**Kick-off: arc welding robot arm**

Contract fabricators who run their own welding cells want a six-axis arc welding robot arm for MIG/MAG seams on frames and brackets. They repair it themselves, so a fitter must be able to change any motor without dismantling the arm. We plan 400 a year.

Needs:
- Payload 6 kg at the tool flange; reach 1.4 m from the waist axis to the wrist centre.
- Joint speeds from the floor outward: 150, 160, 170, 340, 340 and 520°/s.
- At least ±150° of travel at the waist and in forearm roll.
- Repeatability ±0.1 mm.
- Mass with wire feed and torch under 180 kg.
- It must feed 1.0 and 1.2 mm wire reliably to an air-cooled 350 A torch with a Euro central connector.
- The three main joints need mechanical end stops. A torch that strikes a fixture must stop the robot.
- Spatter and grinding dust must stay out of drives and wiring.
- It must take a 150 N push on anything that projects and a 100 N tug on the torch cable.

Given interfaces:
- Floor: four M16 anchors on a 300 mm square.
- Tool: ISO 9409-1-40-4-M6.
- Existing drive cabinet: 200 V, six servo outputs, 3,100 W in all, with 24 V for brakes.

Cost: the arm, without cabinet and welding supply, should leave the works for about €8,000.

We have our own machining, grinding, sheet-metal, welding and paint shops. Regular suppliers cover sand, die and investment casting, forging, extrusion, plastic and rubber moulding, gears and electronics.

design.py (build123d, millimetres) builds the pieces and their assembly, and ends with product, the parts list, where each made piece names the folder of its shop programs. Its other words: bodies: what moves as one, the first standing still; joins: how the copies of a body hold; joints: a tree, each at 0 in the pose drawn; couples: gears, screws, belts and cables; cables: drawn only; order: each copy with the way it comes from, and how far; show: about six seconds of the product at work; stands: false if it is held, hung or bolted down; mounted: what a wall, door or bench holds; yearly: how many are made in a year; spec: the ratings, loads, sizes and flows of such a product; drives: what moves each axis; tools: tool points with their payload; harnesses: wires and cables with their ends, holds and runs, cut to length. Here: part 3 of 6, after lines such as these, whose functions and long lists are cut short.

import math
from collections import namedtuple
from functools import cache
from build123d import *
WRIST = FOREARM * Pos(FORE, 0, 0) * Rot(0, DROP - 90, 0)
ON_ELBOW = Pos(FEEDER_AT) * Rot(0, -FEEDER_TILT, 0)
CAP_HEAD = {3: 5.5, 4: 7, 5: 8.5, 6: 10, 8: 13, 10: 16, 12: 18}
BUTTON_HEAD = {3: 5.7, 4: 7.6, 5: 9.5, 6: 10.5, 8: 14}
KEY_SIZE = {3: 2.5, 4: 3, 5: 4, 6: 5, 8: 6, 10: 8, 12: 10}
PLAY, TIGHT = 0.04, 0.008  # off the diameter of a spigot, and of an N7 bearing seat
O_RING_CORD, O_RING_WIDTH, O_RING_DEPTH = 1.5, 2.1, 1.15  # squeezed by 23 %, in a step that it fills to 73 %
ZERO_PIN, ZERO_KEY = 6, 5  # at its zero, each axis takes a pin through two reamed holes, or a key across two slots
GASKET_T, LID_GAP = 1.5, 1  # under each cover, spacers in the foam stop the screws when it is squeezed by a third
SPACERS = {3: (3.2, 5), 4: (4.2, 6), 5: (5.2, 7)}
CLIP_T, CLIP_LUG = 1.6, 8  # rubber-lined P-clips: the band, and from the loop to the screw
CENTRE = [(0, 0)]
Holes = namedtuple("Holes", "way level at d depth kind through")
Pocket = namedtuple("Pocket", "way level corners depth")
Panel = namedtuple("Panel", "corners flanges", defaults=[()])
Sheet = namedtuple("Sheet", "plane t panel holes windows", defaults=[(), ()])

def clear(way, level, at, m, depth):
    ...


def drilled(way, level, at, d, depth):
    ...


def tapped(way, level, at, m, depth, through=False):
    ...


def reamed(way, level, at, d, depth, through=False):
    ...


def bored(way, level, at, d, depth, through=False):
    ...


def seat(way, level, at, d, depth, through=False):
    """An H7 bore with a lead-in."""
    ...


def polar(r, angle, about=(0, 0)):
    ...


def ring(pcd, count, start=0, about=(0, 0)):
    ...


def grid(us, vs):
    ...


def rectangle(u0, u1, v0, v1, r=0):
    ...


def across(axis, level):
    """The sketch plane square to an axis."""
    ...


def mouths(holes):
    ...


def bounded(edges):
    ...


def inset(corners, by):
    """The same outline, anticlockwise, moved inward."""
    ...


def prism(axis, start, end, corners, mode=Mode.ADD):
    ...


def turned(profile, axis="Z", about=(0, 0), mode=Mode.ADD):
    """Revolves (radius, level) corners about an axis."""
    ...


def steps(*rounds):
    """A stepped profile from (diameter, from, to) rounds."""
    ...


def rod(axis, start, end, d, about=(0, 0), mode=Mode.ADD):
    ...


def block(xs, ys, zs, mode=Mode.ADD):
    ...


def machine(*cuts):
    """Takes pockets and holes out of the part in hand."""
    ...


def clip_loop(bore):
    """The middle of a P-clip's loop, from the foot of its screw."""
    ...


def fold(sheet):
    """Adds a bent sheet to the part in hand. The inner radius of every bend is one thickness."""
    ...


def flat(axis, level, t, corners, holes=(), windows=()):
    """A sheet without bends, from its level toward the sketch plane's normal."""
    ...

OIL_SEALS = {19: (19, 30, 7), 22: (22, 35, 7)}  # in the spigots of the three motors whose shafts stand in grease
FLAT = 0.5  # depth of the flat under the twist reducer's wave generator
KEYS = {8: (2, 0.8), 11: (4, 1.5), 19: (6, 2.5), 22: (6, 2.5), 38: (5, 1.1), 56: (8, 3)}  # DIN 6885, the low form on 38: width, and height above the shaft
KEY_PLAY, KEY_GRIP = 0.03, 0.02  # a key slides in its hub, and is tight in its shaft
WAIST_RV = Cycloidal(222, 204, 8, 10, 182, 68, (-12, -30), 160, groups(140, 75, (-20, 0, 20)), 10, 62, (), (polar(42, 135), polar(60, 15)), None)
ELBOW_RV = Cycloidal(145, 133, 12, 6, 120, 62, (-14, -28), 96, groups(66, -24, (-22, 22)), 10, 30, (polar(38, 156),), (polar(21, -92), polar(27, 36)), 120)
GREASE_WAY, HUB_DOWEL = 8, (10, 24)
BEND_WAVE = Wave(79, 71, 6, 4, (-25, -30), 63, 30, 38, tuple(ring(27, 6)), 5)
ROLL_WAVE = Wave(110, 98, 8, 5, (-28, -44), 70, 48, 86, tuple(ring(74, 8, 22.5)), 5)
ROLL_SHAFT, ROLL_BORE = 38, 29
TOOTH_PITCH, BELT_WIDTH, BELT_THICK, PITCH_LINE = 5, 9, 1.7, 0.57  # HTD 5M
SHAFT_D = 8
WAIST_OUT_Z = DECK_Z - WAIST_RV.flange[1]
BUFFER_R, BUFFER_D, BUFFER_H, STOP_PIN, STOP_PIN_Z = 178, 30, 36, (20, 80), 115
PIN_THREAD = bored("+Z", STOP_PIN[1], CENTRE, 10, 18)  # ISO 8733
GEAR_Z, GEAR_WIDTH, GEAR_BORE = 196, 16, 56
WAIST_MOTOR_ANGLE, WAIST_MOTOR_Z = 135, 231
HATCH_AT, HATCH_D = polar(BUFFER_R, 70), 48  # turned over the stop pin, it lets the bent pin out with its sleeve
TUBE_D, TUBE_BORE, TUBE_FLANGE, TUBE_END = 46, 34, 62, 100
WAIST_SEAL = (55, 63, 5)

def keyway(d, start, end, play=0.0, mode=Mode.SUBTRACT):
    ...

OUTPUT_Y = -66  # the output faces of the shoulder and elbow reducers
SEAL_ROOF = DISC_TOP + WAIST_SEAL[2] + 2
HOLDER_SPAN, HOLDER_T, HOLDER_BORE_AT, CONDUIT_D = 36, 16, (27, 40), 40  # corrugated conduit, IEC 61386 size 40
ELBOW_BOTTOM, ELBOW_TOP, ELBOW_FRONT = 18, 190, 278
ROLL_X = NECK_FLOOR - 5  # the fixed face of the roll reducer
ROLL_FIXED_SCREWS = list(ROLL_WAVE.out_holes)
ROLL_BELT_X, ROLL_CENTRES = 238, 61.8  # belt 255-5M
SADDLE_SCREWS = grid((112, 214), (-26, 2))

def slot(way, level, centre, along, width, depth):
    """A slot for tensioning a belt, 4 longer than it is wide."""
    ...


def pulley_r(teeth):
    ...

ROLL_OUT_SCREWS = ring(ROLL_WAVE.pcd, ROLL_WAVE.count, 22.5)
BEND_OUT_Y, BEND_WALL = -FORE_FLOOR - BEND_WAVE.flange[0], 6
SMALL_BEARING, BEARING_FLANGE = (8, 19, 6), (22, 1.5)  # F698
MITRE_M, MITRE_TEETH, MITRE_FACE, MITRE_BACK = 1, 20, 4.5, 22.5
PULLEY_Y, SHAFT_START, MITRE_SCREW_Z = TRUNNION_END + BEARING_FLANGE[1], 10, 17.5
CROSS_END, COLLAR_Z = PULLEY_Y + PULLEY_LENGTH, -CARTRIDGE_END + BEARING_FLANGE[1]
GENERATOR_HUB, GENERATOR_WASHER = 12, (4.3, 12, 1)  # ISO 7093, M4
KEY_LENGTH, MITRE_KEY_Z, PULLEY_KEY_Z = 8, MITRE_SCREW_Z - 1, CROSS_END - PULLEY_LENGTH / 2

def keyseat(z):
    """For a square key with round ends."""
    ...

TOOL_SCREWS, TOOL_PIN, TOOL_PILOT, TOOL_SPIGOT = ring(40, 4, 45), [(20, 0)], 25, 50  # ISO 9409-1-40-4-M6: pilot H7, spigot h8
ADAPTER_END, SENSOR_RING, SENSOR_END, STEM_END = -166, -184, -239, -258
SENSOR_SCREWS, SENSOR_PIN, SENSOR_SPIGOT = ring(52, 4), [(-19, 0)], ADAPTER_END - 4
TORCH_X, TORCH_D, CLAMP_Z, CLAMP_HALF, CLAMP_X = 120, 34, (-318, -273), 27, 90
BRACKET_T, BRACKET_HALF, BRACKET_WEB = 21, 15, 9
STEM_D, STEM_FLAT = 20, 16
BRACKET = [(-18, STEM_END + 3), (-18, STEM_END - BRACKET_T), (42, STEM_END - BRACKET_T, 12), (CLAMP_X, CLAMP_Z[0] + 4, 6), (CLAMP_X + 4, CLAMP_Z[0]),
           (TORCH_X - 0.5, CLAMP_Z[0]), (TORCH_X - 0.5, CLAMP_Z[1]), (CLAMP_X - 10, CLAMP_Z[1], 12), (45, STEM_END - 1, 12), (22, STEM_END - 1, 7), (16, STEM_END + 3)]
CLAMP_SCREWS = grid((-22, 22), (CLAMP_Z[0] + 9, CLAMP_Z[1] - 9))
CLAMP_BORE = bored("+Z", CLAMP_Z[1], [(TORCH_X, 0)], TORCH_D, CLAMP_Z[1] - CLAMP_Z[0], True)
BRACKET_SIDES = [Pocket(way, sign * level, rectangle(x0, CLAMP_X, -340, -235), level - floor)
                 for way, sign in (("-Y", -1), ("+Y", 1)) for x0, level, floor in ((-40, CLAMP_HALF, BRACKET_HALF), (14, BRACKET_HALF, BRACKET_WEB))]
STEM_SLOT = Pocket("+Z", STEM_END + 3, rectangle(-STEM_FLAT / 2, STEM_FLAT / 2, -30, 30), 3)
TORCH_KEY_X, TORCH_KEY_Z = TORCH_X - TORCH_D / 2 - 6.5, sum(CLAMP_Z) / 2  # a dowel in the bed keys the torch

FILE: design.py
BRACKET_HOLES = [clear("-Z", STEM_END - BRACKET_T, CENTRE, 8, BRACKET_T), tapped("+X", TORCH_X - 0.5, CLAMP_SCREWS, 5, 13),
                 reamed("+X", TORCH_X - TORCH_D / 2 + 0.5, [(0, TORCH_KEY_Z)], 4, 7), tapped("-Y", -CLAMP_HALF, [(CLAMP_X + 7, z) for _, z in CLAMP_SCREWS[:2]], 4, 6)]
CLAMP_CAP = [(TORCH_X + 0.5, -CLAMP_HALF), (TORCH_X + 14, -CLAMP_HALF, 3), (TORCH_X + 25, -11, 8), (TORCH_X + 25, 11, 8), (TORCH_X + 14, CLAMP_HALF, 3), (TORCH_X + 0.5, CLAMP_HALF)]
CLAMP_CAP_HOLES = [bored("+X", TORCH_X + 25, CLAMP_SCREWS, 9, 14.5), clear("+X", TORCH_X + 10.5, CLAMP_SCREWS, 5, 10)]


def make_torch_bracket():
    with BuildPart() as bracket:
        prism("Y", -CLAMP_HALF, CLAMP_HALF, BRACKET)
        machine(*BRACKET_SIDES, STEM_SLOT, CLAMP_BORE, *BRACKET_HOLES)
    return bracket.part


def make_clamp_cap():
    with BuildPart() as cap:
        prism("Z", *CLAMP_Z, CLAMP_CAP)
        machine(CLAMP_BORE, *CLAMP_CAP_HOLES)
    return cap.part


# ---------------------------------------------------------------- wire feeder
FEED_LENGTH, FEED_HEIGHT, FEED_Y = 268, 126, (-56, 32)
FEED_T, SIDE_T, SADDLE_T, TAIL_T = 4, 2, 3, 5
WIRE_Y, WIRE_Z, ROLL_AT, FEED_ROLL_D = -15, 70, (135, 50), 40
BAR_X, BAR_SIZE, BAR_SCREW_Z, SADDLE_Y = (52, 182), (30, 24), -16, (-42, 18)
# Only the wire, the rolls and the Euro socket's core are live: the drive's plate, the roll's hub and the inlet's liner insulate them from the case.
# The two bars insulate the case from the arm as well, in case a tangled wire touches it.
BAR_STAGGER, SADDLE_TOP = 7, -8  # the screws of the frame and those of the earthed bracket keep twice the stagger apart
BAR_TOPS = [(-BAR_STAGGER, -28), (-BAR_STAGGER, 4)]
SIDE_SCREWS = grid((13, FEED_LENGTH - 13), (19, FEED_HEIGHT - 10))
KNOB_AT = (203, -27)
EURO_SCREWS = ring(54, 3, 90, (WIRE_Y, WIRE_Z))
FRAME_SCREWS = [(x + dx, y) for x in BAR_X for dx, y in BAR_TOPS]
DRIVE_SCREWS = [(100, -22), (155, -22)]
TAIL_Y, TAIL_END, TAIL_SCREWS = -26, -160, grid((-2, 18), (17, 39))
TERMINAL_AT, TERMINAL_SCREWS = (-53, -22), [(-85, -22), (-23, -22)]
VALVE_Y, VALVE_Z, SUPPLY_CLIP = 6, -24, (-6, 10)
VALVE_SCREWS = [(VALVE_Y - 8, VALVE_Z), (VALVE_Y + 8, VALVE_Z)]
LEAD_HOLE, LEAD_HOLE_D = (232, -12), 38
# The wire is threaded through a door in the far side, on a riveted hinge and shut by a quarter-turn latch
FEED_WINDOW, DOOR_LAP, FEED_DOOR_Y = rectangle(60, 216, 16, 110, 6), 8, FEED_Y[1] + 2 * SIDE_T + LID_GAP
HINGE_AT, HINGE_HALF, HINGE_LEAF, RIVET_D, RIVET_HOLE = (48, FEED_DOOR_Y + 3), 40, 24, 3, 3.3
LATCH_AT, LATCH_M = (198, FEED_HEIGHT / 2), 16
LID_RIVETS, DOOR_RIVETS = (grid((HINGE_AT[0] + side * 18,), (LATCH_AT[1] - 28, LATCH_AT[1] + 28)) for side in (-1, 1))


def feeder_frame():
    """A U of base and two end walls, each wall with a lip for the side plate and one for the lid."""
    (near, far), bend = FEED_Y, 2 * FEED_T
    y0, y1 = near + bend, far - bend

    def wall(x, inward):
        def lip(y, face, top):
            ends = [(x, y, top), (x, y, bend + 4)][::inward if face == near else -inward]
            return (*ends, 90, Panel([(x + inward * bend, face, bend + 4), (x + inward * 23, face, bend + 4, 2), (x + inward * 23, face, top, 2), (x + inward * bend, face, top)]))
        return Panel([(x, y0, bend), (x, y1, bend), (x, y1, FEED_HEIGHT), (x, y0, FEED_HEIGHT)], [lip(y0, near, FEED_HEIGHT), lip(y1, far, FEED_HEIGHT - 3)])

    a, b, c, d = (bend, y0, 0), (FEED_LENGTH - bend, y0, 0), (FEED_LENGTH - bend, y1, 0), (bend, y1, 0)
    return Panel([a, b, c, d], [(b, c, 90, wall(FEED_LENGTH, -1)), (d, a, 90, wall(0, 1))])


def feeder_lid():
    """An angle over the top and the far side."""
    near, far, top = FEED_Y[0] - SIDE_T, FEED_Y[1] + SIDE_T, FEED_HEIGHT + SIDE_T
    a, b = (0, far - 2 * SIDE_T, top), (FEED_LENGTH, far - 2 * SIDE_T, top)
    side = Panel([(0, far, top - 2 * SIDE_T), (FEED_LENGTH, far, top - 2 * SIDE_T), (FEED_LENGTH, far, 0, 2), (0, far, 0, 2)])
    return Panel([a, b, (FEED_LENGTH, near, top, 2), (0, near, top, 2)], [(a, b, 90, side)])


FEEDER_FRAME = Sheet(Plane.XY, FEED_T, feeder_frame(), [
    clear("+Z", FEED_T, FRAME_SCREWS, 6, FEED_T), clear("-Z", 0, DRIVE_SCREWS, 6, FEED_T), drilled("+Z", FEED_T, [LEAD_HOLE], LEAD_HOLE_D, FEED_T),
    tapped("-Y", FEED_Y[0], SIDE_SCREWS, 4, FEED_T, True), tapped("+X", FEED_LENGTH, EURO_SCREWS, 4, FEED_T, True), drilled("+X", FEED_LENGTH, [(WIRE_Y, WIRE_Z)], 42, FEED_T),
    drilled("-X", 0, [(WIRE_Y, WIRE_Z)], 10.2, FEED_T), tapped("-X", 0, TAIL_SCREWS, 4, FEED_T, True), tapped("+Y", FEED_Y[1], SIDE_SCREWS, 4, FEED_T, True)])
FEEDER_LID = Sheet(Plane((0, 0, FEED_HEIGHT + SIDE_T), x_dir=(1, 0, 0), z_dir=(0, 0, -1)), SIDE_T, feeder_lid(),
                   [drilled("+Z", FEED_HEIGHT + SIDE_T, [KNOB_AT], 26, SIDE_T), clear("+Y", FEED_Y[1] + SIDE_T, SIDE_SCREWS, 4, SIDE_T),
                    drilled("+Y", FEED_Y[1] + SIDE_T, LID_RIVETS, RIVET_HOLE, SIDE_T)], [Pocket("+Y", FEED_Y[1] + SIDE_T, FEED_WINDOW, SIDE_T)])
FEEDER_DOOR = flat("Y", FEED_DOOR_Y, SIDE_T, inset(FEED_WINDOW, -DOOR_LAP),
                   [drilled("+Y", FEED_DOOR_Y, DOOR_RIVETS, RIVET_HOLE, SIDE_T), drilled("+Y", FEED_DOOR_Y, [LATCH_AT], LATCH_M + 0.3, SIDE_T)])
FEED_FOAM_Y = FEED_Y[1] + SIDE_T + GASKET_T
FEEDER_GASKET = flat("Y", FEED_FOAM_Y, GASKET_T, inset(FEED_WINDOW, -DOOR_LAP), (), [Pocket("+Y", FEED_FOAM_Y, FEED_WINDOW, GASKET_T)])
FEEDER_SIDE = flat("Y", FEED_Y[0], SIDE_T, [(0, 0, 1), (68, 0), (68, 103, 2), (202, 103, 2), (202, 0), (FEED_LENGTH, 0, 1), (FEED_LENGTH, FEED_HEIGHT, 2), (0, FEED_HEIGHT, 2)],
                   [clear("-Y", FEED_Y[0] - SIDE_T, SIDE_SCREWS, 4, SIDE_T)])


def on_elbow(u, v):
    place = (ON_ELBOW * Pos(u, 0, v)).position
    return place.X, place.Z


def saddle():
    """A channel on the elbow whose walls slope with the feeder."""
    (near, far), bend, x0, x1 = SADDLE_Y, 2 * SADDLE_T, 98, 232
    low = ELBOW_TOP + bend
    side = [(x0, low), (x1, low), (*on_elbow(218, SADDLE_TOP), 3), (*on_elbow(28, SADDLE_TOP), 3), (on_elbow(28, SADDLE_TOP)[0] + 3, low + 2, 3), (x0, low + 2)]
    wall = lambda y: Panel([(x, y, z, *r) for x, z, *r in side])
    a, b, c, d = (x0, near + bend, ELBOW_TOP), (x1, near + bend, ELBOW_TOP), (x1, far - bend, ELBOW_TOP), (x0, far - bend, ELBOW_TOP)
    return Panel([a, b, c, d], [(a, b, 90, wall(near)), (c, d, 90, wall(far))])


SADDLE_BOLTS = [on_elbow(x + BAR_STAGGER, BAR_SCREW_Z) for x in BAR_X]
TIE_X, TIE_SLOTS = 148, (-13, -24, -35)  # for the welding lead and the gas hose
FEEDER_BRACKET = Sheet(across("Z", ELBOW_TOP), SADDLE_T, saddle(), [
    clear("+Z", ELBOW_TOP + SADDLE_T, SADDLE_SCREWS, 6, SADDLE_T), clear("-Y", SADDLE_Y[0], SADDLE_BOLTS, 6, SADDLE_T), clear("+Y", SADDLE_Y[1], SADDLE_BOLTS, 6, SADDLE_T)],
    [slot("-Y", SADDLE_Y[0], on_elbow(TIE_X, z), "u", 3, SADDLE_T) for z in TIE_SLOTS])


def tail():
    """A side wall between a lip on the feeder and an end wall that carries the gas valve."""
    bend, y = 2 * TAIL_T, TAIL_Y + 2 * TAIL_T
    a, b, c, d = (-bend, TAIL_Y, -20), (-bend, TAIL_Y, 30), (TAIL_END + bend, TAIL_Y, 26), (TAIL_END + bend, TAIL_Y, 4)
    lip = Panel([(0, y, -20), (0, -4, -20, 3), (0, 25, 8, 3), (0, 25, 48, 3), (0, -10, 48, 3), (0, -10, 30, 3), (0, y, 30)])
    end = Panel([(TAIL_END, y, 26), (TAIL_END, 42, 26, 3), (TAIL_END, 42, -80, 3), (TAIL_END, y, -66, 3)])
    return Panel([a, b, c, d, (-102, TAIL_Y, 4, 4), (-102, TAIL_Y, -42, 4), (-bend - 2, TAIL_Y, -42, 4)], [(b, a, 90, lip), (d, c, 90, end)])


FEEDER_TAIL = Sheet(Plane((0, TAIL_Y, 0), x_dir=(-1, 0, 0), z_dir=(0, 1, 0)), TAIL_T, tail(), [
    clear("-X", -TAIL_T, TAIL_SCREWS, 4, TAIL_T), tapped("-Y", TAIL_Y, TERMINAL_SCREWS, 4, TAIL_T, True), clear("-X", TAIL_END, VALVE_SCREWS, 4, TAIL_T),
    drilled("-X", TAIL_END, [(VALVE_Y, VALVE_Z - 32)], 13, TAIL_T), tapped("-X", TAIL_END, [SUPPLY_CLIP], 5, TAIL_T, True)])


def make_feeder_frame():
    with BuildPart() as frame:
        fold(FEEDER_FRAME)
    return frame.part


def make_feeder_side_plate():
    with BuildPart() as plate:
        fold(FEEDER_SIDE)
    return plate.part


def make_feeder_lid():
    with BuildPart() as lid:
        fold(FEEDER_LID)
    return lid.part


def make_feeder_door():
    with BuildPart() as door:
        fold(FEEDER_DOOR)
    return door.part


def make_feeder_gasket():
    with BuildPart() as gasket:
        fold(FEEDER_GASKET)
    return gasket.part


def make_feeder_bracket():
    with BuildPart() as bracket:
        fold(FEEDER_BRACKET)
    return bracket.part


def make_feeder_tail():
    with BuildPart() as support:
        fold(FEEDER_TAIL)
    return support.part


BAR_ENDS = (SADDLE_Y[0] + SADDLE_T, SADDLE_Y[1] - SADDLE_T)
BAR_HOLES = [tapped("+Z", 0, BAR_TOPS, 6, 14), *[tapped(way, level, [(BAR_STAGGER, BAR_SCREW_Z)], 6, 15) for way, level in zip(("-Y", "+Y"), BAR_ENDS)]]


def make_insulating_bar():
    with BuildPart() as bar:
        block((-BAR_SIZE[0] / 2, BAR_SIZE[0] / 2), BAR_ENDS, (-BAR_SIZE[1], 0))
        machine(*BAR_HOLES)
    return bar.part


INLET_OUTSIDE = [(4.4, -14), *steps((10, -13.4, 0), (14, 0, 5), (11, 5, 31.5)), (5, 32)]
INLET_BORE, LINER_D = 4.5, 4.7


def make_wire_inlet():
    with BuildPart() as inlet:
        turned([*INLET_OUTSIDE, (INLET_BORE / 2, 32), (INLET_BORE / 2, -14)])
    return inlet.part


# ---------------------------------------------------------------- bought units, to their outer sizes
@cache
def screw(standard, m, length):
    with BuildPart() as part:
        tip = [(0, -length), (m / 2 - min(0.12 * m, 0.6), -length), (m / 2, min(0.12 * m, 0.6) - length), (m / 2, 0)]
        if standard == "ISO4762":
            top, key = m, KEY_SIZE[m]
            turned([*tip, (CAP_HEAD[m] / 2, 0), (CAP_HEAD[m] / 2, 0.9 * m), (0.45 * CAP_HEAD[m], m), (0, m)])
        elif standard == "ISO7380":
            top, key = 0.55 * m, 0.62 * m
            turned([*tip, (BUTTON_HEAD[m] / 2, 0), (BUTTON_HEAD[m] / 2, 0.1 * m), (0.38 * BUTTON_HEAD[m], 0.38 * m), (0.42 * m, top), (0, top)])
        else:
            top, key = 0, m / 2
            turned([*tip, (0, 0)])
        with BuildSketch(Plane.XY.offset(top)):
            RegularPolygon(key / 2, 6, major_radius=False)
        extrude(amount=-0.45 * m, mode=Mode.SUBTRACT)
    return part.part


def hexagon(across_flats, start, end, axis="Z", about=(0, 0), turn=0):
    prism(axis, start, end, ring(across_flats / math.cos(math.radians(30)), 6, turn, about))


def screw_head(way, level, about, m):
    """A button head on a bought unit."""
    head = screw("ISO7380", m, m)
    add(mouths(Holes(way, level, [about], m, m, "", False))[0] * head)


@cache
def bush(bore, outside, length):
    """Dowels, spacers, buffers, seals and plain rings."""
    with BuildPart() as part:
        turned([(bore / 2, 0), (outside / 2 - 0.3, 0), (outside / 2, 0.3), (outside / 2, length - 0.3), (outside / 2 - 0.3, length), (bore / 2, length)])
    return part.part


def spacer(m):
    return bush(*SPACERS[m], LID_GAP)


def stop_pin():
    with BuildPart() as pin:
        add(bush(0, STOP_PIN[0] + 0.02, STOP_PIN[1]))  # m6
        machine(PIN_THREAD)
    return pin.part


def hatch_plug():
    with BuildPart() as plug:
        turned([(0, 2), (HATCH_D / 2 + 3, 2, 1), (HATCH_D / 2 + 3, 0), *steps((HATCH_D + 0.5, 0, -11)), (HATCH_D / 2 - 1, -12), *steps((HATCH_D - 8, -12, -1)), (0, -1)])
    return plug.part


@cache
def shaft_key():
    slot, (width, height) = keyseat(0), KEYS[SHAFT_D]
    half = (width + KEY_GRIP) / 2
    with BuildPart() as key:
        prism("X", slot.level - slot.depth, slot.level + height, rectangle(-half, half, -KEY_LENGTH / 2, KEY_LENGTH / 2, width / 2))
    return key.part


@cache
def rivet(d, grip):
    head = [(0.88 * d, 0), (0.75 * d, 0.32 * d), (0.42 * d, 0.53 * d), (0, 0.6 * d)]
    with BuildPart() as part:
        turned([*head[::-1], *steps((d, 0, -grip)), *[(r, -grip - z) for r, z in head]])
    return part.part


@cache
def cable_post(m, length):
    with BuildPart() as post:
        hexagon(m + 4, 0, length)
        rod("Z", -m, 0, m)
        rod("Z", length - 2 * m, length, m, mode=Mode.SUBTRACT)
    return post.part


@cache
def diamond_pin(d, length, shank):
    """Round where it is pressed in; above that, relieved along x."""
    waist, tip = 3 * d / 8, 7 * d / 8
    with BuildPart() as pin:
        turned([(0, 0), (d / 2 - 0.3, 0), *steps((d + 0.02, 0.3, shank - 0.3), (d - 0.02, shank, length - 0.5)), (d / 2 - 0.5, length), (0, length)])
        for side in (-1, 1):
            prism("Z", shank, length + 1, [(0, -tip), (waist * side, 0), (0, tip), (2 * waist * side, tip), (2 * waist * side, -tip)], Mode.SUBTRACT)
    return pin.part


EARTH_STUD = {6: (10, 4, 8), 4: (7, 2, 5)}  # across flats, collar, and length of the foot

@cache
def earth_stud(m):
    """A double-ended stud with its nut, which is left up by the thickness of two ring lugs."""
    flats, collar, foot = EARTH_STUD[m]
    with BuildPart() as stud:
        hexagon(flats, 0, collar)
        rod("Z", -foot, collar + 3 + m, m)
        hexagon(flats, collar + 2, collar + 2 + 0.8 * m)
    return stud.part


@cache
def cable_clip(bore, m):
    _, y, z = clip_loop(bore)
    with BuildPart() as clip:
        block((-6, 6), (y, 6), (0, CLIP_T))
        rod("X", -6, 6, bore + 2 * CLIP_T - 0.2, (y, z))
        rod("X", -6, 6, bore, (y, z), Mode.SUBTRACT)
        machine(clear("+Z", CLIP_T, CENTRE, m, CLIP_T))
    return clip.part


@cache
def thin_nut(m, flats):
    with BuildPart() as nut:
        hexagon(flats, 0, 5)
        rod("Z", 0, 5, m, mode=Mode.SUBTRACT)
    return nut.part


@cache
def bearing_ring(size, outer, flanged=False):
    bore, outside, width = size
    split = bore + (outside - bore) / 3
    with BuildPart() as part:
        if not outer:
            turned([(bore / 2, 0), *steps((split, 0, width)), (bore / 2, width)])
        else:
            flange = [(BEARING_FLANGE[0], 0, BEARING_FLANGE[1]), (outside, BEARING_FLANGE[1], width)] if flanged else [(outside, 0, width)]
            turned([(split / 2 + 0.2, 0), *steps(*flange), (split / 2 + 0.2, width)])
    return part.part


def o_ring(bore):
    with BuildPart() as seal:
        Torus((bore + O_RING_CORD) / 2, O_RING_CORD / 2)
    return seal.part


def lip_seal(size):
    """Its lip and its open side face +z."""
    shaft, outside, width = size[0] / 2, size[1] / 2, size[2]
    wall = width / 4
    with BuildPart() as seal:
        turned([(outside, 0), (outside, width), (outside - wall, width), (outside - wall, wall), (shaft + 2, wall), (shaft + 2, width - 1),
                (shaft, width - 1.5), (shaft, width - 2.5), (shaft + 0.8, 0)])
    return seal.part


def servo_section(s, start, end):
    """A length of the frame behind the flange, its corners cut off for the four screws."""
    half = s.side / 2
    flat_half = (s.pcd - CAP_HEAD[s.m] - 1) * math.sqrt(0.5) - half
    prism("Z", -start, -end, [(*polar(v, a + 90, polar(half, a)), s.side / 12) for a in range(0, 360, 90) for v in (-flat_half, flat_half)])


def servo_socket(s, k):
    x, z, (width, height, length), _ = s.sockets[k]
    block((x - width / 2, x + width / 2), (s.side / 4, s.side / 2 + height), (z - length / 2, z + length / 2))


@cache
def servo_stator(s):
    with BuildPart() as stator:
        servo_section(s, s.flange, s.stator)
        prism("Z", -s.flange, 0, rectangle(-s.side / 2, s.side / 2, -s.side / 2, s.side / 2, 0.075 * s.side))
        rod("Z", 0, s.spigot, s.pilot - PLAY)
        if -s.sockets[0][1] < s.stator:
            servo_socket(s, 0)
        rod("Z", -s.stator + 6, -s.flange - 6, s.rotor + 1, mode=Mode.SUBTRACT)
        rod("Z", -s.stator, s.spigot, s.shaft + 0.1, mode=Mode.SUBTRACT)
        if s.shaft in OIL_SEALS:
            machine(bored("+Z", s.spigot, CENTRE, *OIL_SEALS[s.shaft][1:]))
        machine(clear("+Z", 0, ring(s.pcd, 4, 45), s.m, s.flange))
    return stator.part


@cache
def servo_rotor(s):
    """Shaft, magnet drum, brake disc and the encoder's code disc."""
    disc, code = -s.stator - s.brake / 2, -s.stator - s.brake - 8
    with BuildPart() as rotor:
        turned([(0, s.reach), (s.shaft / 2 - 0.5, s.reach), *steps(
            (s.shaft, s.reach - 0.5, -s.flange - 6.3), (s.rotor, -s.flange - 6.3, 6.3 - s.stator), (s.shaft, 6.3 - s.stator, disc + 2),
            (0.62 * s.side, disc + 2, disc - 2), (6, disc - 2, code), (0.5 * s.side, code, code - 1.5)), (0, code - 1.5)])
        keyway(s.shaft, 8, s.reach - 2, mode=Mode.ADD)
    return rotor.part


@cache
def servo_brake(s):
    disc = -s.stator - s.brake / 2
    with BuildPart() as brake:
        servo_section(s, s.stator, s.stator + s.brake)
        if -s.sockets[0][1] > s.stator:
            servo_socket(s, 0)
        rod("Z", disc - 2.3, disc + 2.3, 0.62 * s.side + 2, mode=Mode.SUBTRACT)
        rod("Z", -s.stator - s.brake, -s.stator, s.shaft + 2, mode=Mode.SUBTRACT)
    return brake.part


@cache
def servo_encoder(s):
    start = s.stator + s.brake
    with BuildPart() as encoder:
        turned([(0, -start), (0.4 * s.side, -start), (0.4 * s.side, -start - s.encoder, s.side / 20), (0, -start - s.encoder)])
        servo_socket(s, 1)
        rod("Z", 3 - start - s.encoder, -start, 0.5 * s.side + 6, mode=Mode.SUBTRACT)
    return encoder.part


def rv_race(r):
    """Bore, outside and width of the main bearings."""
    return r.body - 30, r.body - 12, 12


@cache
def rv_case(r):
    (top, under), race = r.flange, rv_race(r)[1]
    with BuildPart() as case:
        turned([*steps((r.body - 2, -5, top), (r.od, top, under), (r.body - PLAY, under, -r.length)),
                *steps((race - 6, -r.length, 3 - r.length), (race, 3 - r.length, 15 - r.length), (race - 4, 15 - r.length, -21), (race, -21, -9), (r.out + 0.2, -9, -5))])
        with BuildSketch(across("Z", -23)):
            with PolarLocations(race / 2 - 2, 30):
                Circle(r.body / 60)
        extrude(amount=40 - r.length)
        machine(clear("+Z", top, ring(r.pcd, r.count, 22.5 if r is WAIST_RV else 15 if r is ELBOW_RV else 0), r.m, top - under))
        if r.zero:
            machine(drilled("+Z", top, [polar(r.pcd / 2, r.zero)], ZERO_PIN + 1, top - under))
    return case.part


@cache
def rv_carrier(r):
    """Output flange and hold flange, joined by three pillars; the three crankshafts stand between these."""
    journal = rv_race(r)[0] - 0.1
    with BuildPart() as carrier:
        turned([(0, 0), *steps((r.out - PLAY, 0, -8.9), (journal, -8.9, -22)), (0, -22)])
        rod("Z", -r.length, 16 - r.length, journal)
        for k, p in enumerate(ring((journal + r.bore) / 2, 6)):
            rod("Z", 16 - r.length, -22, r.body / (9 if k % 2 else 12), p)
        rod("Z", -r.length, 0 if r is WAIST_RV else -22, r.bore, mode=Mode.SUBTRACT)
        machine(bored("+Z", 0, r.out_holes, r.out_m, 19), drilled("+Z", 0, r.ways, GREASE_WAY, 22))
        if r.dowels:
            machine(bored("+Z", 0, r.dowels, HUB_DOWEL[0] + 0.02, HUB_DOWEL[1] / 2 + 1))
    return carrier.part


@cache
def rv_disc(r):
    journal, tip, lobes = rv_race(r)[0] - 0.1, rv_race(r)[1] / 2 - 2.2 - r.body / 60, 29
    with BuildPart() as disc:  # lobes clear of the pins
        arcs = [[polar(tip - 1.2 + (0, 1.2 - 2.4 * (k % 2), 0)[j], 90 * (2 * k + j) / lobes) for j in range(3)] for k in range(2 * lobes)]
        extrude(bounded(arcs), (r.length - 41) / 2)
        with BuildSketch():
            Circle(r.bore / 2)
            for k, p in enumerate(ring((journal + r.bore) / 2, 6)):
                with Locations(p):
                    Circle(r.body / 18 + 1.5 if k % 2 else r.body / 24)
        extrude(amount=r.length, mode=Mode.SUBTRACT)
    return disc.part


def input_screw(r, motor_y):
    return Holes("-X", 0.5 - r.bore / 2, [(0, OUTPUT_Y - motor_y + 18)], 5, 8, "tap", True)


def rv_input(r, s, motor_y):
    """The input gear, keyed to the motor's shaft; its teeth are left off."""
    face = OUTPUT_Y - motor_y
    hub = face + s.spigot + 2
    with BuildPart() as gear:
        turned([(0, -24), *steps((r.bore / 2, -24, face + s.reach + 5), (r.bore - 1, face + s.reach + 5, hub)), *steps((s.shaft, hub, face + s.reach + 1)), (0, face + s.reach + 1)])
        keyway(s.shaft, hub, face + s.reach, KEY_PLAY)
        machine(input_screw(r, motor_y)._replace(depth=r.bore / 2))
    return gear.part


def waist_input():
    """The hollow shaft carries the centre gear, and runs on above it in the turret's lip seal."""
    shoulder, end = GEAR_Z - WAIST_OUT_Z, SEAL_ROOF - WAIST_OUT_Z - 0.5
    with BuildPart() as shaft:
        turned([*steps((WAIST_RV.bore - 0.2, -WAIST_RV.length, shoulder), (GEAR_BORE + 0.02, shoulder, shoulder + GEAR_WIDTH), (WAIST_SEAL[0], shoulder + GEAR_WIDTH, end - 1.5)),
                (WAIST_SEAL[0] / 2 - 0.7, end), *steps((TUBE_D + 2, end, -WAIST_RV.length))])
        block((GEAR_BORE / 2 - 2, GEAR_BORE / 2 + KEYS[GEAR_BORE][1]), (-KEYS[GEAR_BORE][0] / 2, KEYS[GEAR_BORE][0] / 2), (shoulder, shoulder + GEAR_WIDTH))
    return shaft.part


def wave_case(w):
    """Housing and circular spline; the unit without an input shaft is open at the back, and slides over its wave generator."""
    top, under = w.flange
    outside = [(w.body - PLAY, -3, top), (w.od, top, under)] if under == -w.length else [(w.body - 2, -3, top), (w.od, top, under), (w.body - PLAY, under, -w.length)]
    with BuildPart() as case:
        turned([*steps(*outside), *steps((SHAFT_D + 0.2 if w is BEND_WAVE else w.body - 18, -w.length, 3 - w.length), (w.body - 19.8, 3 - w.length, -12), (w.body - 7, -12, -4), (w.body - 11, -4, -3))])
        machine(clear("+Z", top, ring(w.pcd, w.count), w.m, top - under))
    return case.part


def wave_output(w):
    """Output flange and flexspline."""
    with BuildPart() as output:
        turned([(0, 0), *steps((w.out - PLAY, 0, -2.9), (w.body - 20, -2.9, 4 - w.length), (w.body - 21.2, 4 - w.length, -13)), (0, -13)])
        machine(Holes("+Z", 0, w.out_holes, w.out_m, 10, "bore", False))
    return output.part


def wave_generator(w):
    with BuildPart() as generator:
        rod("Z", 4 - w.length, 12 - w.length, w.body - 21.4)
        if w is BEND_WAVE:
            end = -CROSS_END - BEND_OUT_Y
            rod("Z", end, 4 - w.length, SHAFT_D)
            keyway(SHAFT_D, end + 2, end + 12, mode=Mode.ADD)
        else:
            rod("Z", -w.length, 4 - w.length, 16)
            rod("Z", -w.length, GENERATOR_HUB - w.length, SHAFT_D, mode=Mode.SUBTRACT)
            block((SHAFT_D / 2 - FLAT + 0.02, 6), (-3, 3), (2.5 - w.length, GENERATOR_HUB - w.length))
    return generator.part


def roll_spline():
    w = ROLL_WAVE
    with BuildPart() as spline:
        turned([*steps((w.out - PLAY, 0, -27), (74, -27, -38), (62, -38, -4), (ROLL_SHAFT + 0.2, -4, 0))])
        machine(Holes("+Z", 0, ROLL_FIXED_SCREWS, w.out_m, 11, "bore", False))
    return spline.part


def roll_output():
    w, (top, under) = ROLL_WAVE, ROLL_WAVE.flange
    with BuildPart() as output:
        turned([*steps((w.od, top, under), (w.body - PLAY, under, -w.length), (ROLL_SHAFT + 0.2, -w.length, -40), (60.2, -40, -5), (61.8, -5, -40), (w.out, -40, top))])
        machine(clear("+Z", top, ROLL_OUT_SCREWS, w.m, top - under))
    return output.part


def roll_input():
    end = ROLL_X - ROLL_BELT_X + 0.5
    with BuildPart() as shaft:
        turned([*steps((ROLL_SHAFT, end, -6), (60, -6, -18), (ROLL_SHAFT, -18, -46), (ROLL_BORE, -46, end))])
        keyway(ROLL_SHAFT, end - 20, end - 2, mode=Mode.ADD)
    return shaft.part


def toothed_belt(centres, first, second):
    """A belt from a pulley at the origin to one on +x; its teeth are left off."""
    def loop(extra):
        a, b = pulley_r(first) + extra, pulley_r(second) + extra
        angle, far = math.degrees(math.acos((a - b) / centres)), (centres, 0)
        return bounded([(polar(a, angle), (-a, 0), polar(a, -angle)), (polar(a, -angle), polar(b, -angle, far)),
                        (polar(b, -angle, far), (centres + b, 0), polar(b, angle, far)), (polar(b, angle, far), polar(a, angle))])
    with BuildPart() as belt:
        extrude(loop(BELT_THICK), BELT_WIDTH)
        extrude(loop(0.01), BELT_WIDTH, mode=Mode.SUBTRACT)
    return belt.part


MITRE_SCREW = Holes("+Y", 8, [(0, MITRE_SCREW_Z)], 4, 5, "tap", True)


@cache
def mitre_gear():
    """Its apex lies at the origin."""
    r, lean = MITRE_M * MITRE_TEETH / 2, math.sqrt(0.5)
    toe, virtual = 1 - MITRE_FACE * lean / r, r / lean
    involute = lambda h: math.tan(a := math.acos(min(virtual * math.cos(math.radians(20)) / (virtual + h), 1))) - a
    half = lambda h: (virtual + h) * ((math.pi * MITRE_M / 4 - 0.05) / virtual + involute(0) - involute(h))
    flank = [Vector(r + h * lean, half(max(h, -0.8)), r - h * lean) for h in (-1.5, -0.5, 0, 0.5, 1)]
    heel = flank + [Vector(p.X, -p.Y, p.Z) for p in reversed(flank)]
    tooth = Solid.make_loft([Wire.make_polygon([p * k for p in heel]) for k in (1, toe)], ruled=True)
    root = (r - 1.25 * lean, r + 1.25 * lean)
    with BuildPart() as gear:
        turned([(SHAFT_D / 2, root[1] * toe), (root[0] * toe, root[1] * toe), root, *steps((16, root[1] + 0.8, MITRE_BACK - 0.5), (11, MITRE_BACK - 0.5, MITRE_BACK)), (SHAFT_D / 2, MITRE_BACK)])
        with PolarLocations(0, MITRE_TEETH):
            add(tooth)
        machine(MITRE_SCREW)
        keyway(SHAFT_D, 0, MITRE_BACK, KEY_PLAY)
    return gear.part


@cache
def panel_socket():
    with BuildPart() as socket:
        prism("Z", 0, 4, rectangle(-46.5, 46.5, -21.5, 21.5, 4))
        prism("Z", 4, 29, rectangle(-36.5, 36.5, -21.5, 21.5, 5))
        prism("Z", -12, 0, rectangle(-32, 32, -17, 17, 2))
        prism("Z", 14, 29, rectangle(-33, 33, -18, 18, 2), Mode.SUBTRACT)
        for side in (-1, 1):  # a locking lever at each end
            rod("Y", -28.5, 28.5, 7, (side * 22, 9))
            for y in (-28.5, 26):
                prism("Y", y, y + 2.5, [(side * x, z) for x, z in ((18, 5), (26, 5), (56, 30), (56, 42), (50, 42), (18, 13))])
            block((side * 51, side * 56), (-26, 26), (30, 42))
        machine(clear("+Z", 4, grid((-41.5, 41.5), (-16, 16)), 4, 4))
    return socket.part


FITTING_LENGTH, FITTING_THREAD, GLAND_LENGTH, GLAND_THREAD = 70, 10, 24, 8


@cache
def conduit_fitting():
    with BuildPart() as fitting:
        turned([(15, -FITTING_THREAD), *steps((36, -FITTING_THREAD, 0), (40.5, 0, 8)), (24, 8, 2), (24, FITTING_LENGTH, 2), *steps((CONDUIT_D + 0.5, FITTING_LENGTH, 10)), (15, 10)])
        hexagon(41, 0, 7)
        rod("Z", 0, 7, 30, mode=Mode.SUBTRACT)
    return fitting.part


@cache
def cable_gland(bore):
    with BuildPart() as gland:
        turned([(0, -GLAND_THREAD), *steps((16, -GLAND_THREAD, 19)), (9, 19), (9, GLAND_LENGTH, 4), (0, GLAND_LENGTH)])
        hexagon(19, 0, 3.5)
        hexagon(19, 7, 19)
        rod("Z", -GLAND_THREAD, GLAND_LENGTH, bore, mode=Mode.SUBTRACT)
    return gland.part


def grommet():
    with BuildPart() as part:
        turned([(16, -2, 1), *steps((LEAD_HOLE_D + 5, -2, 0), (LEAD_HOLE_D, 0, FEED_T), (LEAD_HOLE_D + 5, FEED_T, FEED_T + 2)), (16, FEED_T + 2, 1)], about=LEAD_HOLE)
    return part.part


def sensor_ring():
    with BuildPart() as base:
        turned([(0, ADAPTER_END), (40, ADAPTER_END, 2), (40, SENSOR_RING, 2), (0, SENSOR_RING)])
        machine(clear("+Z", ADAPTER_END, SENSOR_SCREWS, 4, ADAPTER_END - SENSOR_RING), seat("+Z", ADAPTER_END, CENTRE, TOOL_PILOT, 5), bored("+Z", ADAPTER_END, SENSOR_PIN, 4.02, 5.5))
    return base.part


def sensor_housing():
    with BuildPart() as housing:
        hexagon(60, SENSOR_END, SENSOR_RING, turn=30)
        turned([(0, SENSOR_END), (21, SENSOR_END), (19, SENSOR_END - 8), (0, SENSOR_END - 8)])
        prism("Y", -9, 9, [(-29, SENSOR_RING), (-37, SENSOR_RING), (-37, SENSOR_RING - 28, 2), (-29, SENSOR_RING - 33)])
        turned([(0, SENSOR_RING), (18, SENSOR_RING), (18, SENSOR_END + 6), (STEM_D / 2 + 1, SENSOR_END - 1), (STEM_D / 2 + 1, SENSOR_END - 8), (0, SENSOR_END - 8)], mode=Mode.SUBTRACT)
        machine(clear("+Z", SENSOR_RING, SENSOR_SCREWS, 4, SENSOR_RING - SENSOR_END))
    return housing.part


def sensor_plunger():
    with BuildPart() as plunger:
        turned([(0, SENSOR_END + 10), (17, SENSOR_END + 10), (17, SENSOR_END + 5), (STEM_D / 2, SENSOR_END - 2), (STEM_D / 2, STEM_END), (0, STEM_END)])
        for side in (-1, 1):
            block((side * (STEM_FLAT / 2 - 0.03), side * STEM_D), (-STEM_D, STEM_D), (STEM_END, STEM_END + 4), Mode.SUBTRACT)
        rod("Z", STEM_END, STEM_END + 17, 8, mode=Mode.SUBTRACT)
    return plunger.part


SWITCH_TOP = SENSOR_RING - 12


def sensor_switch():
    with BuildPart() as switch:
        block((30, 38), (-9, 9), (SENSOR_END + 8, SWITCH_TOP - 6))
        prism("X", 38, 47, rectangle(-13, 13, SENSOR_END, SWITCH_TOP, 3))
        screw_head("-Y", -13, (42.5, (SENSOR_END + SWITCH_TOP) / 2), 3)
    return switch.part


NECK_START, NECK_STRAIGHT, NECK_R, NECK_BEND, NECK_RUN, TORCH_TOP = -355, 40, 90, 35, 62, -128
NOZZLE_RING, NOZZLE_LENGTH = 14, 66
NECK_KNEE = polar(NECK_R, -NECK_BEND, (TORCH_X - NECK_R, NECK_START - NECK_STRAIGHT))
NECK_TIP = polar(NECK_RUN, -90 - NECK_BEND, NECK_KNEE)
NOZZLE = WRIST * Pos(NECK_TIP[0], 0, NECK_TIP[1]) * Rot(0, 180 + NECK_BEND, 0)
SLEEVE_FOOT = CLAMP_Z[1] + 13


def torch_body():
    with BuildPart() as body:
        turned([(3, SLEEVE_FOOT), (15.5, SLEEVE_FOOT), *steps((38, CLAMP_Z[1] + 5, CLAMP_Z[1] + 0.2), (TORCH_D, CLAMP_Z[1] + 0.2, CLAMP_Z[0] - 0.2), (38, CLAMP_Z[0] - 0.2, CLAMP_Z[0] - 6),
                                                            (34, CLAMP_Z[0] - 8, NECK_START + 10)), (15, NECK_START + 8), (15, NECK_START, 2), (3, NECK_START)], about=(TORCH_X, 0))
        rod("Y", -19, -10, 14, (TORCH_X, NECK_START + 18))  # the screw that clamps the neck
        screw_head("-Y", -19, (TORCH_X, NECK_START + 18), 5)
        machine(Pocket("-X", TORCH_X - TORCH_D / 2, rectangle(-2.01, 2.01, TORCH_KEY_Z - 5, TORCH_KEY_Z + 5, 2), 4))
    return body.part


def torch_sleeve():
    with BuildPart() as sleeve:
        turned([(3, SLEEVE_FOOT), (16.5, SLEEVE_FOOT), (15.5, TORCH_TOP, 2), (3, TORCH_TOP)], about=(TORCH_X, 0))
    return sleeve.part


def torch_neck():
    with BuildPart() as neck:
        with BuildLine(Plane.XZ):
            Line((TORCH_X, NECK_START), (TORCH_X, NECK_START - NECK_STRAIGHT))
            RadiusArc((TORCH_X, NECK_START - NECK_STRAIGHT), NECK_KNEE, NECK_R)
            Line(NECK_KNEE, NECK_TIP)
        with BuildSketch(across("Z", NECK_START)):
            with Locations((TORCH_X, 0)):
                Circle(8)
                Circle(3, mode=Mode.SUBTRACT)
        sweep()
    return neck.part


def contact_tip():
    """Tip holder, gas diffuser and M6 tip."""
    with BuildPart() as tip:
        turned([(3, 0), *steps((18, 0, NOZZLE_RING), (16, NOZZLE_RING, 30), (11, 30, 42), (7, 42, 74)), (2, 78), (0.6, 78), (0.6, 44), (3, 40)])
    return tip.part


def gas_nozzle():
    end = NOZZLE_RING + NOZZLE_LENGTH
    with BuildPart() as nozzle:
        turned([(8, NOZZLE_RING), *steps((20, NOZZLE_RING, 38), (19, 40, 42), (21, 44, end - 12)), (9.5, end), (8, end)])
    return nozzle.part


FEED_PLATE_Y, PRESSURE_D = (FEED_Y[0], -44), 30
PRESSURE_AT, KNOB_X = (ROLL_AT[0], WIRE_Z + PRESSURE_D / 2), KNOB_AT[0]
WORM_ANGLE, WORM_OFFSET, WORM_Y = 158, 46, -97
WORM_AT = polar(WORM_OFFSET, WORM_ANGLE - 90, ROLL_AT)
ON_WORM = Pos(WORM_AT[0], WORM_Y, WORM_AT[1]) * Rot(0, -WORM_ANGLE, 0)
FEED_MOTOR_D, FEED_MOTOR_X = 72, (44, 52, 96, 148)
GEARBOX_SCREWS = ring(92, 3, 3, ROLL_AT)


def feed_plate():
    """An insulating moulding that carries the rolls, the two wire guides, the pressure arm's pivot and the knob's post."""
    with BuildPart() as plate:
        block((70, 200), FEED_PLATE_Y, (FEED_T, 101))
        block((90, 165), (FEED_PLATE_Y[1], -8), (FEED_T, 18))
        for x in (102, 168):
            block((x - 10, x + 10), (FEED_PLATE_Y[1], -7), (WIRE_Z - 7, WIRE_Z + 6))
        block((190, KNOB_X + 7), (FEED_PLATE_Y[1], -21), (78, 86))
        rod("Z", 86, 140, 6, KNOB_AT)
        rod("Y", FEED_PLATE_Y[1], -20, 8, (98, 94))
        for x in (ROLL_AT[0] - 56, ROLL_AT[0] + 56):
            screw_head("-Y", FEED_PLATE_Y[0], (x, 34), 4)
        rod("X", 85, 185, 3, (WIRE_Y, WIRE_Z), Mode.SUBTRACT)
        rod("Y", *FEED_PLATE_Y, 12.1, ROLL_AT, Mode.SUBTRACT)
        machine(Holes("-Z", FEED_T, DRIVE_SCREWS, 6, 12, "bore", False), Holes("-Y", FEED_PLATE_Y[0], GEARBOX_SCREWS, 5, 12, "bore", False))
    return plate.part


def feed_gearbox():
    y = FEED_PLATE_Y[0]
    with BuildPart() as gearbox:
        rod("Y", y - 7, y, 102, ROLL_AT)
        prism("Y", y - 59, y - 7, [(*p, 9) for p in ring(88, 6, WORM_ANGLE - 120, ROLL_AT)])
        for p in ring(74, 4, WORM_ANGLE - 135, ROLL_AT):
            rod("Y", y - 61, y - 7, 12, p)
            turned([(0, y - 61), (3.8, y - 61), (3.8, y - 63.5, 1.5), (0, y - 63.5)], "Y", p)
        turned([(0, y - 59), (17, y - 59), (15, y - 61, 1), (0, y - 61)], "Y", ROLL_AT)
        add([ON_WORM * Rot(0, 90, 0) * Solid.make_cylinder(r, end - start, Plane.XY.offset(start))
             for r, start, end in ((13, -24, FEED_MOTOR_X[0]), (FEED_MOTOR_D / 2, *FEED_MOTOR_X[:2]))])
        rod("Y", y - 40, y, 12.1, ROLL_AT, Mode.SUBTRACT)
        machine(clear("-Y", y - 7, GEARBOX_SCREWS, 5, 7))
    return gearbox.part


def feed_motor():
    _, start, step, end = FEED_MOTOR_X
    with BuildPart() as motor:
        turned([(0, start), *steps((FEED_MOTOR_D, start, step)), (FEED_MOTOR_D / 2 - 2, step + 2), (FEED_MOTOR_D / 2 - 2, end, 4), (0, end)], "X")
    return motor.part


FEED_ROLL_Y, FEED_ROLL_BORE, FEED_ROLL_WASHER = (WIRE_Y - 6, WIRE_Y + 6), 22, (6.4, 28, 2)
FEED_HUB_Y = (FEED_ROLL_Y[0] - 4, FEED_ROLL_Y[1] - 0.1)


def feed_shaft():
    x, z = ROLL_AT
    with BuildPart() as shaft:
        turned([(0, FEED_Y[0] - 39.9), *steps((12, FEED_Y[0] - 39.9, FEED_HUB_Y[0]), (10, FEED_HUB_Y[0], FEED_ROLL_Y[1] - 0.2)), (0, FEED_ROLL_Y[1] - 0.2)], "Y", ROLL_AT)
        block((x + 4, x + 6), (FEED_HUB_Y[0], FEED_ROLL_Y[1]), (z - 6, z + 6), Mode.SUBTRACT)
        rod("Y", FEED_ROLL_Y[1] - 12, FEED_ROLL_Y[1], 6, ROLL_AT, Mode.SUBTRACT)
    return shaft.part


def feed_hub():
    """Keyed to the shaft by a flat, and to the roll by a rib"""
    (x, z), (near, far) = ROLL_AT, FEED_HUB_Y
    with BuildPart() as hub:
        turned([(5.02, near), *steps((28, near, FEED_ROLL_Y[0]), (FEED_ROLL_BORE - PLAY, FEED_ROLL_Y[0], far)), (5.02, far)], "Y", ROLL_AT)
        block((x + 4.02, x + 6), FEED_HUB_Y, (z - 4, z + 4))
        block((x + 9, x + 13), FEED_HUB_Y, (z - 1.98, z + 1.98))
    return hub.part


def feed_roll():
    r, bore, (x, z), (near, far) = FEED_ROLL_D / 2, FEED_ROLL_BORE / 2, ROLL_AT, FEED_ROLL_Y
    with BuildPart() as roll:
        turned([(bore, near), (r, near), (r, WIRE_Y - 0.8), (r - 1.3, WIRE_Y), (r, WIRE_Y + 0.8), (r, far), (bore, far)], "Y", ROLL_AT)
        block((x + 9, x + 13.2), FEED_ROLL_Y, (z - 2, z + 2), Mode.SUBTRACT)
    return roll.part


def pressure_arm():
    with BuildPart() as arm:
        prism("Y", -33, -21.2, [(90, 86, 6), (120, 86), (128, 77, 3), (142, 77, 3), (150, 90), (KNOB_X + 8, 90, 2), (KNOB_X + 8, 102, 2), (90, 102, 6)])
        rod("Y", -21.2, WIRE_Y + 6, 10, PRESSURE_AT)
        rod("Y", WIRE_Y + 5.1, WIRE_Y + 7, 14, PRESSURE_AT)
        rod("Y", -33, -21, 8, (98, 94), Mode.SUBTRACT)
        rod("Z", 88, 104, 6.5, KNOB_AT, Mode.SUBTRACT)
    return arm.part


def pressure_knob():
    """The sleeve holds the spring that presses the arm down."""
    with BuildPart() as knob:
        turned([(3, 102), *steps((14, 102, 140)), (12, 140, 2), (12, 162, 2), (0, 162), (0, 146), (3, 146)], about=KNOB_AT)
        for flute in ring(26, 10, about=KNOB_AT):
            rod("Z", 140, 162, 4.4, flute, Mode.SUBTRACT)
    return knob.part


EURO_FLANGE, EURO_NOSE, EURO_END, PLUG_END, RELIEF_END = FEED_LENGTH + 9, 322, 334, 462, 520
PLUG_OUTLET = (379, 140)  # where the shock sensor's lead leaves the plug: along it, and degrees from the top toward the near side
EURO_STUD_X, EURO_STUD_Y, EURO_GAS_X = 240, WIRE_Y + 6, 222
LUG_T = 3  # the palm of a 50 mm2 ring lug


def power_stud(start, way, lugs, about):
    """An M8 stud along y with its spring washer and nut, which are left up by the thickness of the lugs."""
    under = start + way * lugs * LUG_T
    rod("Y", start, under + way * 11, 8, about)
    rod("Y", under, under + way * 2, 15, about)
    hexagon(13, under + way * 2, under + way * 8.5, "Y", about)


def euro_socket():
    with BuildPart() as socket:
        turned([(1.5, 180), *steps((5, 180, 214), (18, 214, 252), (40, 252, FEED_LENGTH), (66, FEED_LENGTH, EURO_FLANGE), (46, EURO_FLANGE, EURO_FLANGE + 8),
                                   (42, EURO_FLANGE + 8, EURO_NOSE - 8), (45, EURO_NOSE - 8, EURO_NOSE - 3), (42, EURO_NOSE - 3, EURO_NOSE), (33, EURO_NOSE, EURO_END)),
                (1.5, EURO_END)], "X", (WIRE_Y, WIRE_Z))
        for ys, mode in (((WIRE_Y + 3, EURO_STUD_Y), Mode.ADD), ((EURO_STUD_Y, WIRE_Y + 10), Mode.SUBTRACT)):
            block((EURO_STUD_X - 11, EURO_STUD_X + 11), ys, (WIRE_Z - 10, WIRE_Z + 10), mode)
        power_stud(EURO_STUD_Y, 1, 1, (EURO_STUD_X, WIRE_Z))
        rod("Z", WIRE_Z - 18, WIRE_Z - 6, 9, (EURO_GAS_X, WIRE_Y))
        screw_head("-Y", WIRE_Y - 21.2, (EURO_FLANGE + 13, WIRE_Z), 4)
        machine(clear("+X", EURO_FLANGE, EURO_SCREWS, 4, EURO_FLANGE - FEED_LENGTH))
    return socket.part


def torch_plug():
    with BuildPart() as plug:
        turned([(16.5, EURO_NOSE), (24, EURO_NOSE, 2), (24, EURO_NOSE + 24, 2), *steps((39, EURO_NOSE + 24, EURO_NOSE + 29), (43, EURO_NOSE + 29, 385), (38, 395, PLUG_END - 18)),
                (20, PLUG_END - 16), (20, PLUG_END, 3), (13.5, PLUG_END), (12, RELIEF_END - 14), (10.5, RELIEF_END - 12), (10, RELIEF_END),
                (3, RELIEF_END), (3, EURO_END), (16.5, EURO_END)], "X", (WIRE_Y, WIRE_Z))
        for grip in ring(76, 6, about=(WIRE_Y, WIRE_Z)):
            rod("X", EURO_NOSE + 10, EURO_NOSE + 24, 32, grip, Mode.SUBTRACT)
        add(Pos(0, WIRE_Y, WIRE_Z) * Rot(PLUG_OUTLET[1], 0, 0) * Pos(PLUG_OUTLET[0] - 10, 0, 21.3) * screw("ISO7380", 5, 5))
    return plug.part


VALVE_X = (TAIL_END + TAIL_T, TAIL_END + 28, TAIL_END + 56)


def valve_body():
    with BuildPart() as body:
        block(VALVE_X[:2], (VALVE_Y - 13, VALVE_Y + 13), (VALVE_Z - 42, VALVE_Z + 13))
        rod("X", TAIL_END - 18, VALVE_X[1] + 12, 12, (VALVE_Y, VALVE_Z - 32))
        rod("X", TAIL_END - 18, VALVE_X[1] + 12, 4, (VALVE_Y, VALVE_Z - 32), Mode.SUBTRACT)
        machine(Holes("-X", VALVE_X[0], VALVE_SCREWS, 4, 8, "bore", False))
    return body.part


def valve_coil():
    with BuildPart() as coil:
        turned([(0, VALVE_X[1]), (16, VALVE_X[1]), (16, VALVE_X[2], 4), (0, VALVE_X[2])], "X", (VALVE_Y, VALVE_Z))
    return coil.part


# The stud stands on a tower, between two ribs that keep the lugs from turning; their sleeved barrels pass 9 over the block's sunk screws.
TERMINAL_T, TERMINAL_TOWER, TERMINAL_SINK, LUG_ROOM = 8, 7, 4.5, 21
TERMINAL_FACE = TAIL_Y - TERMINAL_T - TERMINAL_TOWER
TERMINAL_Y = TERMINAL_FACE - 2


def terminal_stud():
    """Its head is moulded into the block. It takes the lug of the welding supply's lead and that of the feeder's."""
    face = TERMINAL_FACE
    with BuildPart() as stud:
        turned([(0, TERMINAL_Y), *steps((18, TERMINAL_Y, face), (8, face, face + 3), (14, face + 3, face + 6)), (0, face + 6)], "Y", TERMINAL_AT)
        power_stud(TERMINAL_Y, -1, 2, TERMINAL_AT)
    return stud.part


def terminal_block():
    (x, z), y, ribs = TERMINAL_AT, TAIL_Y - TERMINAL_T, TERMINAL_Y - 2 * LUG_T
    with BuildPart() as terminal:
        prism("Y", y, TAIL_Y, rectangle(x - 45, x + 45, z - 15, z + 15, 3))
        prism("Y", ribs, y, rectangle(x - 14, x + 14, z - 15, z + 15, 3))
        block((x - 15, x + 15), (ribs, TERMINAL_FACE), (z - LUG_ROOM / 2, z + LUG_ROOM / 2), Mode.SUBTRACT)
        machine(bored("-Y", y, TERMINAL_SCREWS, CAP_HEAD[4] + 1, TERMINAL_SINK), clear("-Y", y, TERMINAL_SCREWS, 4, TERMINAL_T))
        add(terminal_stud(), mode=Mode.SUBTRACT)
    return terminal.part


def terminal_boot():
    y = TERMINAL_Y - 2 * LUG_T
    with BuildPart() as boot:
        turned([(7.2, y), (10, y), (10, y - 13, 3), (0, y - 13), (0, y - 11), (7.2, y - 11)], "Y", TERMINAL_AT)
    return boot.part


def hinge_leaf(side):
    """The fixed leaf (-1) has the outer knuckles and the pin. The other lies on the door, higher by the gasket's gap and one sheet."""
    (x, y), z, knuckle = HINGE_AT, LATCH_AT[1], HINGE_HALF / 3
    under, zs = FEED_DOOR_Y - (SIDE_T + LID_GAP) * (side < 0), (z - HINGE_HALF, z + HINGE_HALF)
    with BuildPart() as leaf:
        block((x + side * 3.2, x + side * HINGE_LEAF), (under, under + SIDE_T), zs)
        for start, stop in ((zs[0], z - knuckle - 0.2), (z + knuckle + 0.2, zs[1])) if side < 0 else ((z - knuckle, z + knuckle),):
            block((x, x + side * 4), (under, y - 1), (start, stop))
            rod("Z", start, stop, 6, HINGE_AT)
        rod("Z", *zs, 3 + 0.1 * (side > 0), HINGE_AT, Mode.ADD if side < 0 else Mode.SUBTRACT)
        machine(drilled("+Y", under + SIDE_T, LID_RIVETS if side < 0 else DOOR_RIVETS, RIVET_HOLE, SIDE_T))
    return leaf.part


LATCH_BODY, CAM_T, CAM_HALF, CAM_REACH, CAM_SQUARE = 10, 2, 5, 26, 6


def latch_housing():
    """Two lugs on its inner end stop the cam."""
    with BuildPart() as housing:
        turned([*steps((LATCH_M, -LATCH_BODY - CAM_T, 0)), (11, 0), (11, 3, 1.5), *steps((9.1, 3, -LATCH_BODY), (11, -LATCH_BODY, -LATCH_BODY - CAM_T))])
        block((-CAM_HALF, LATCH_M), (-CAM_HALF, LATCH_M), (-LATCH_BODY - CAM_T, -LATCH_BODY), Mode.SUBTRACT)
    return housing.part


def latch_wing():
    with BuildPart() as wing:
        turned([(0, -LATCH_BODY), *steps((9, -LATCH_BODY, 3.1), (16, 3.1, 6)), (0, 6)])
        prism("Y", -2, 2, [(-7, 5), (7, 5), (15, 11, 3), (15, 18, 3), (-15, 18, 3), (-15, 11, 3)])
        block((-CAM_SQUARE / 2, CAM_SQUARE / 2), (-CAM_SQUARE / 2, CAM_SQUARE / 2), (0.1 - LATCH_BODY - CAM_T, -LATCH_BODY))
        rod("Z", -LATCH_BODY - CAM_T, -2, 4, mode=Mode.SUBTRACT)
    return wing.part


def latch_cam():
    """Cranked, so that its tongue lies behind the lid."""
    low, high = -LATCH_BODY, -2 * SIDE_T - LID_GAP
    with BuildPart() as cam:
        prism("Y", -CAM_HALF, CAM_HALF, [(0, low), (0, low - CAM_T), (15, low - CAM_T, 2), (17, high - CAM_T), (CAM_REACH, high - CAM_T), (CAM_REACH, high), (15.5, high, 2), (13.5, low)])
        rod("Z", low - CAM_T, low, 2 * CAM_HALF)
        block((-CAM_SQUARE / 2, CAM_SQUARE / 2), (-CAM_SQUARE / 2, CAM_SQUARE / 2), (low - CAM_T, low), Mode.SUBTRACT)
    return cam.part


# ---------------------------------------------------------------- where the drives stand
WAIST_UNIT = Pos(0, 0, WAIST_OUT_Z)
WAIST_TURN = Rot(0, 0, WAIST_MOTOR_ANGLE)
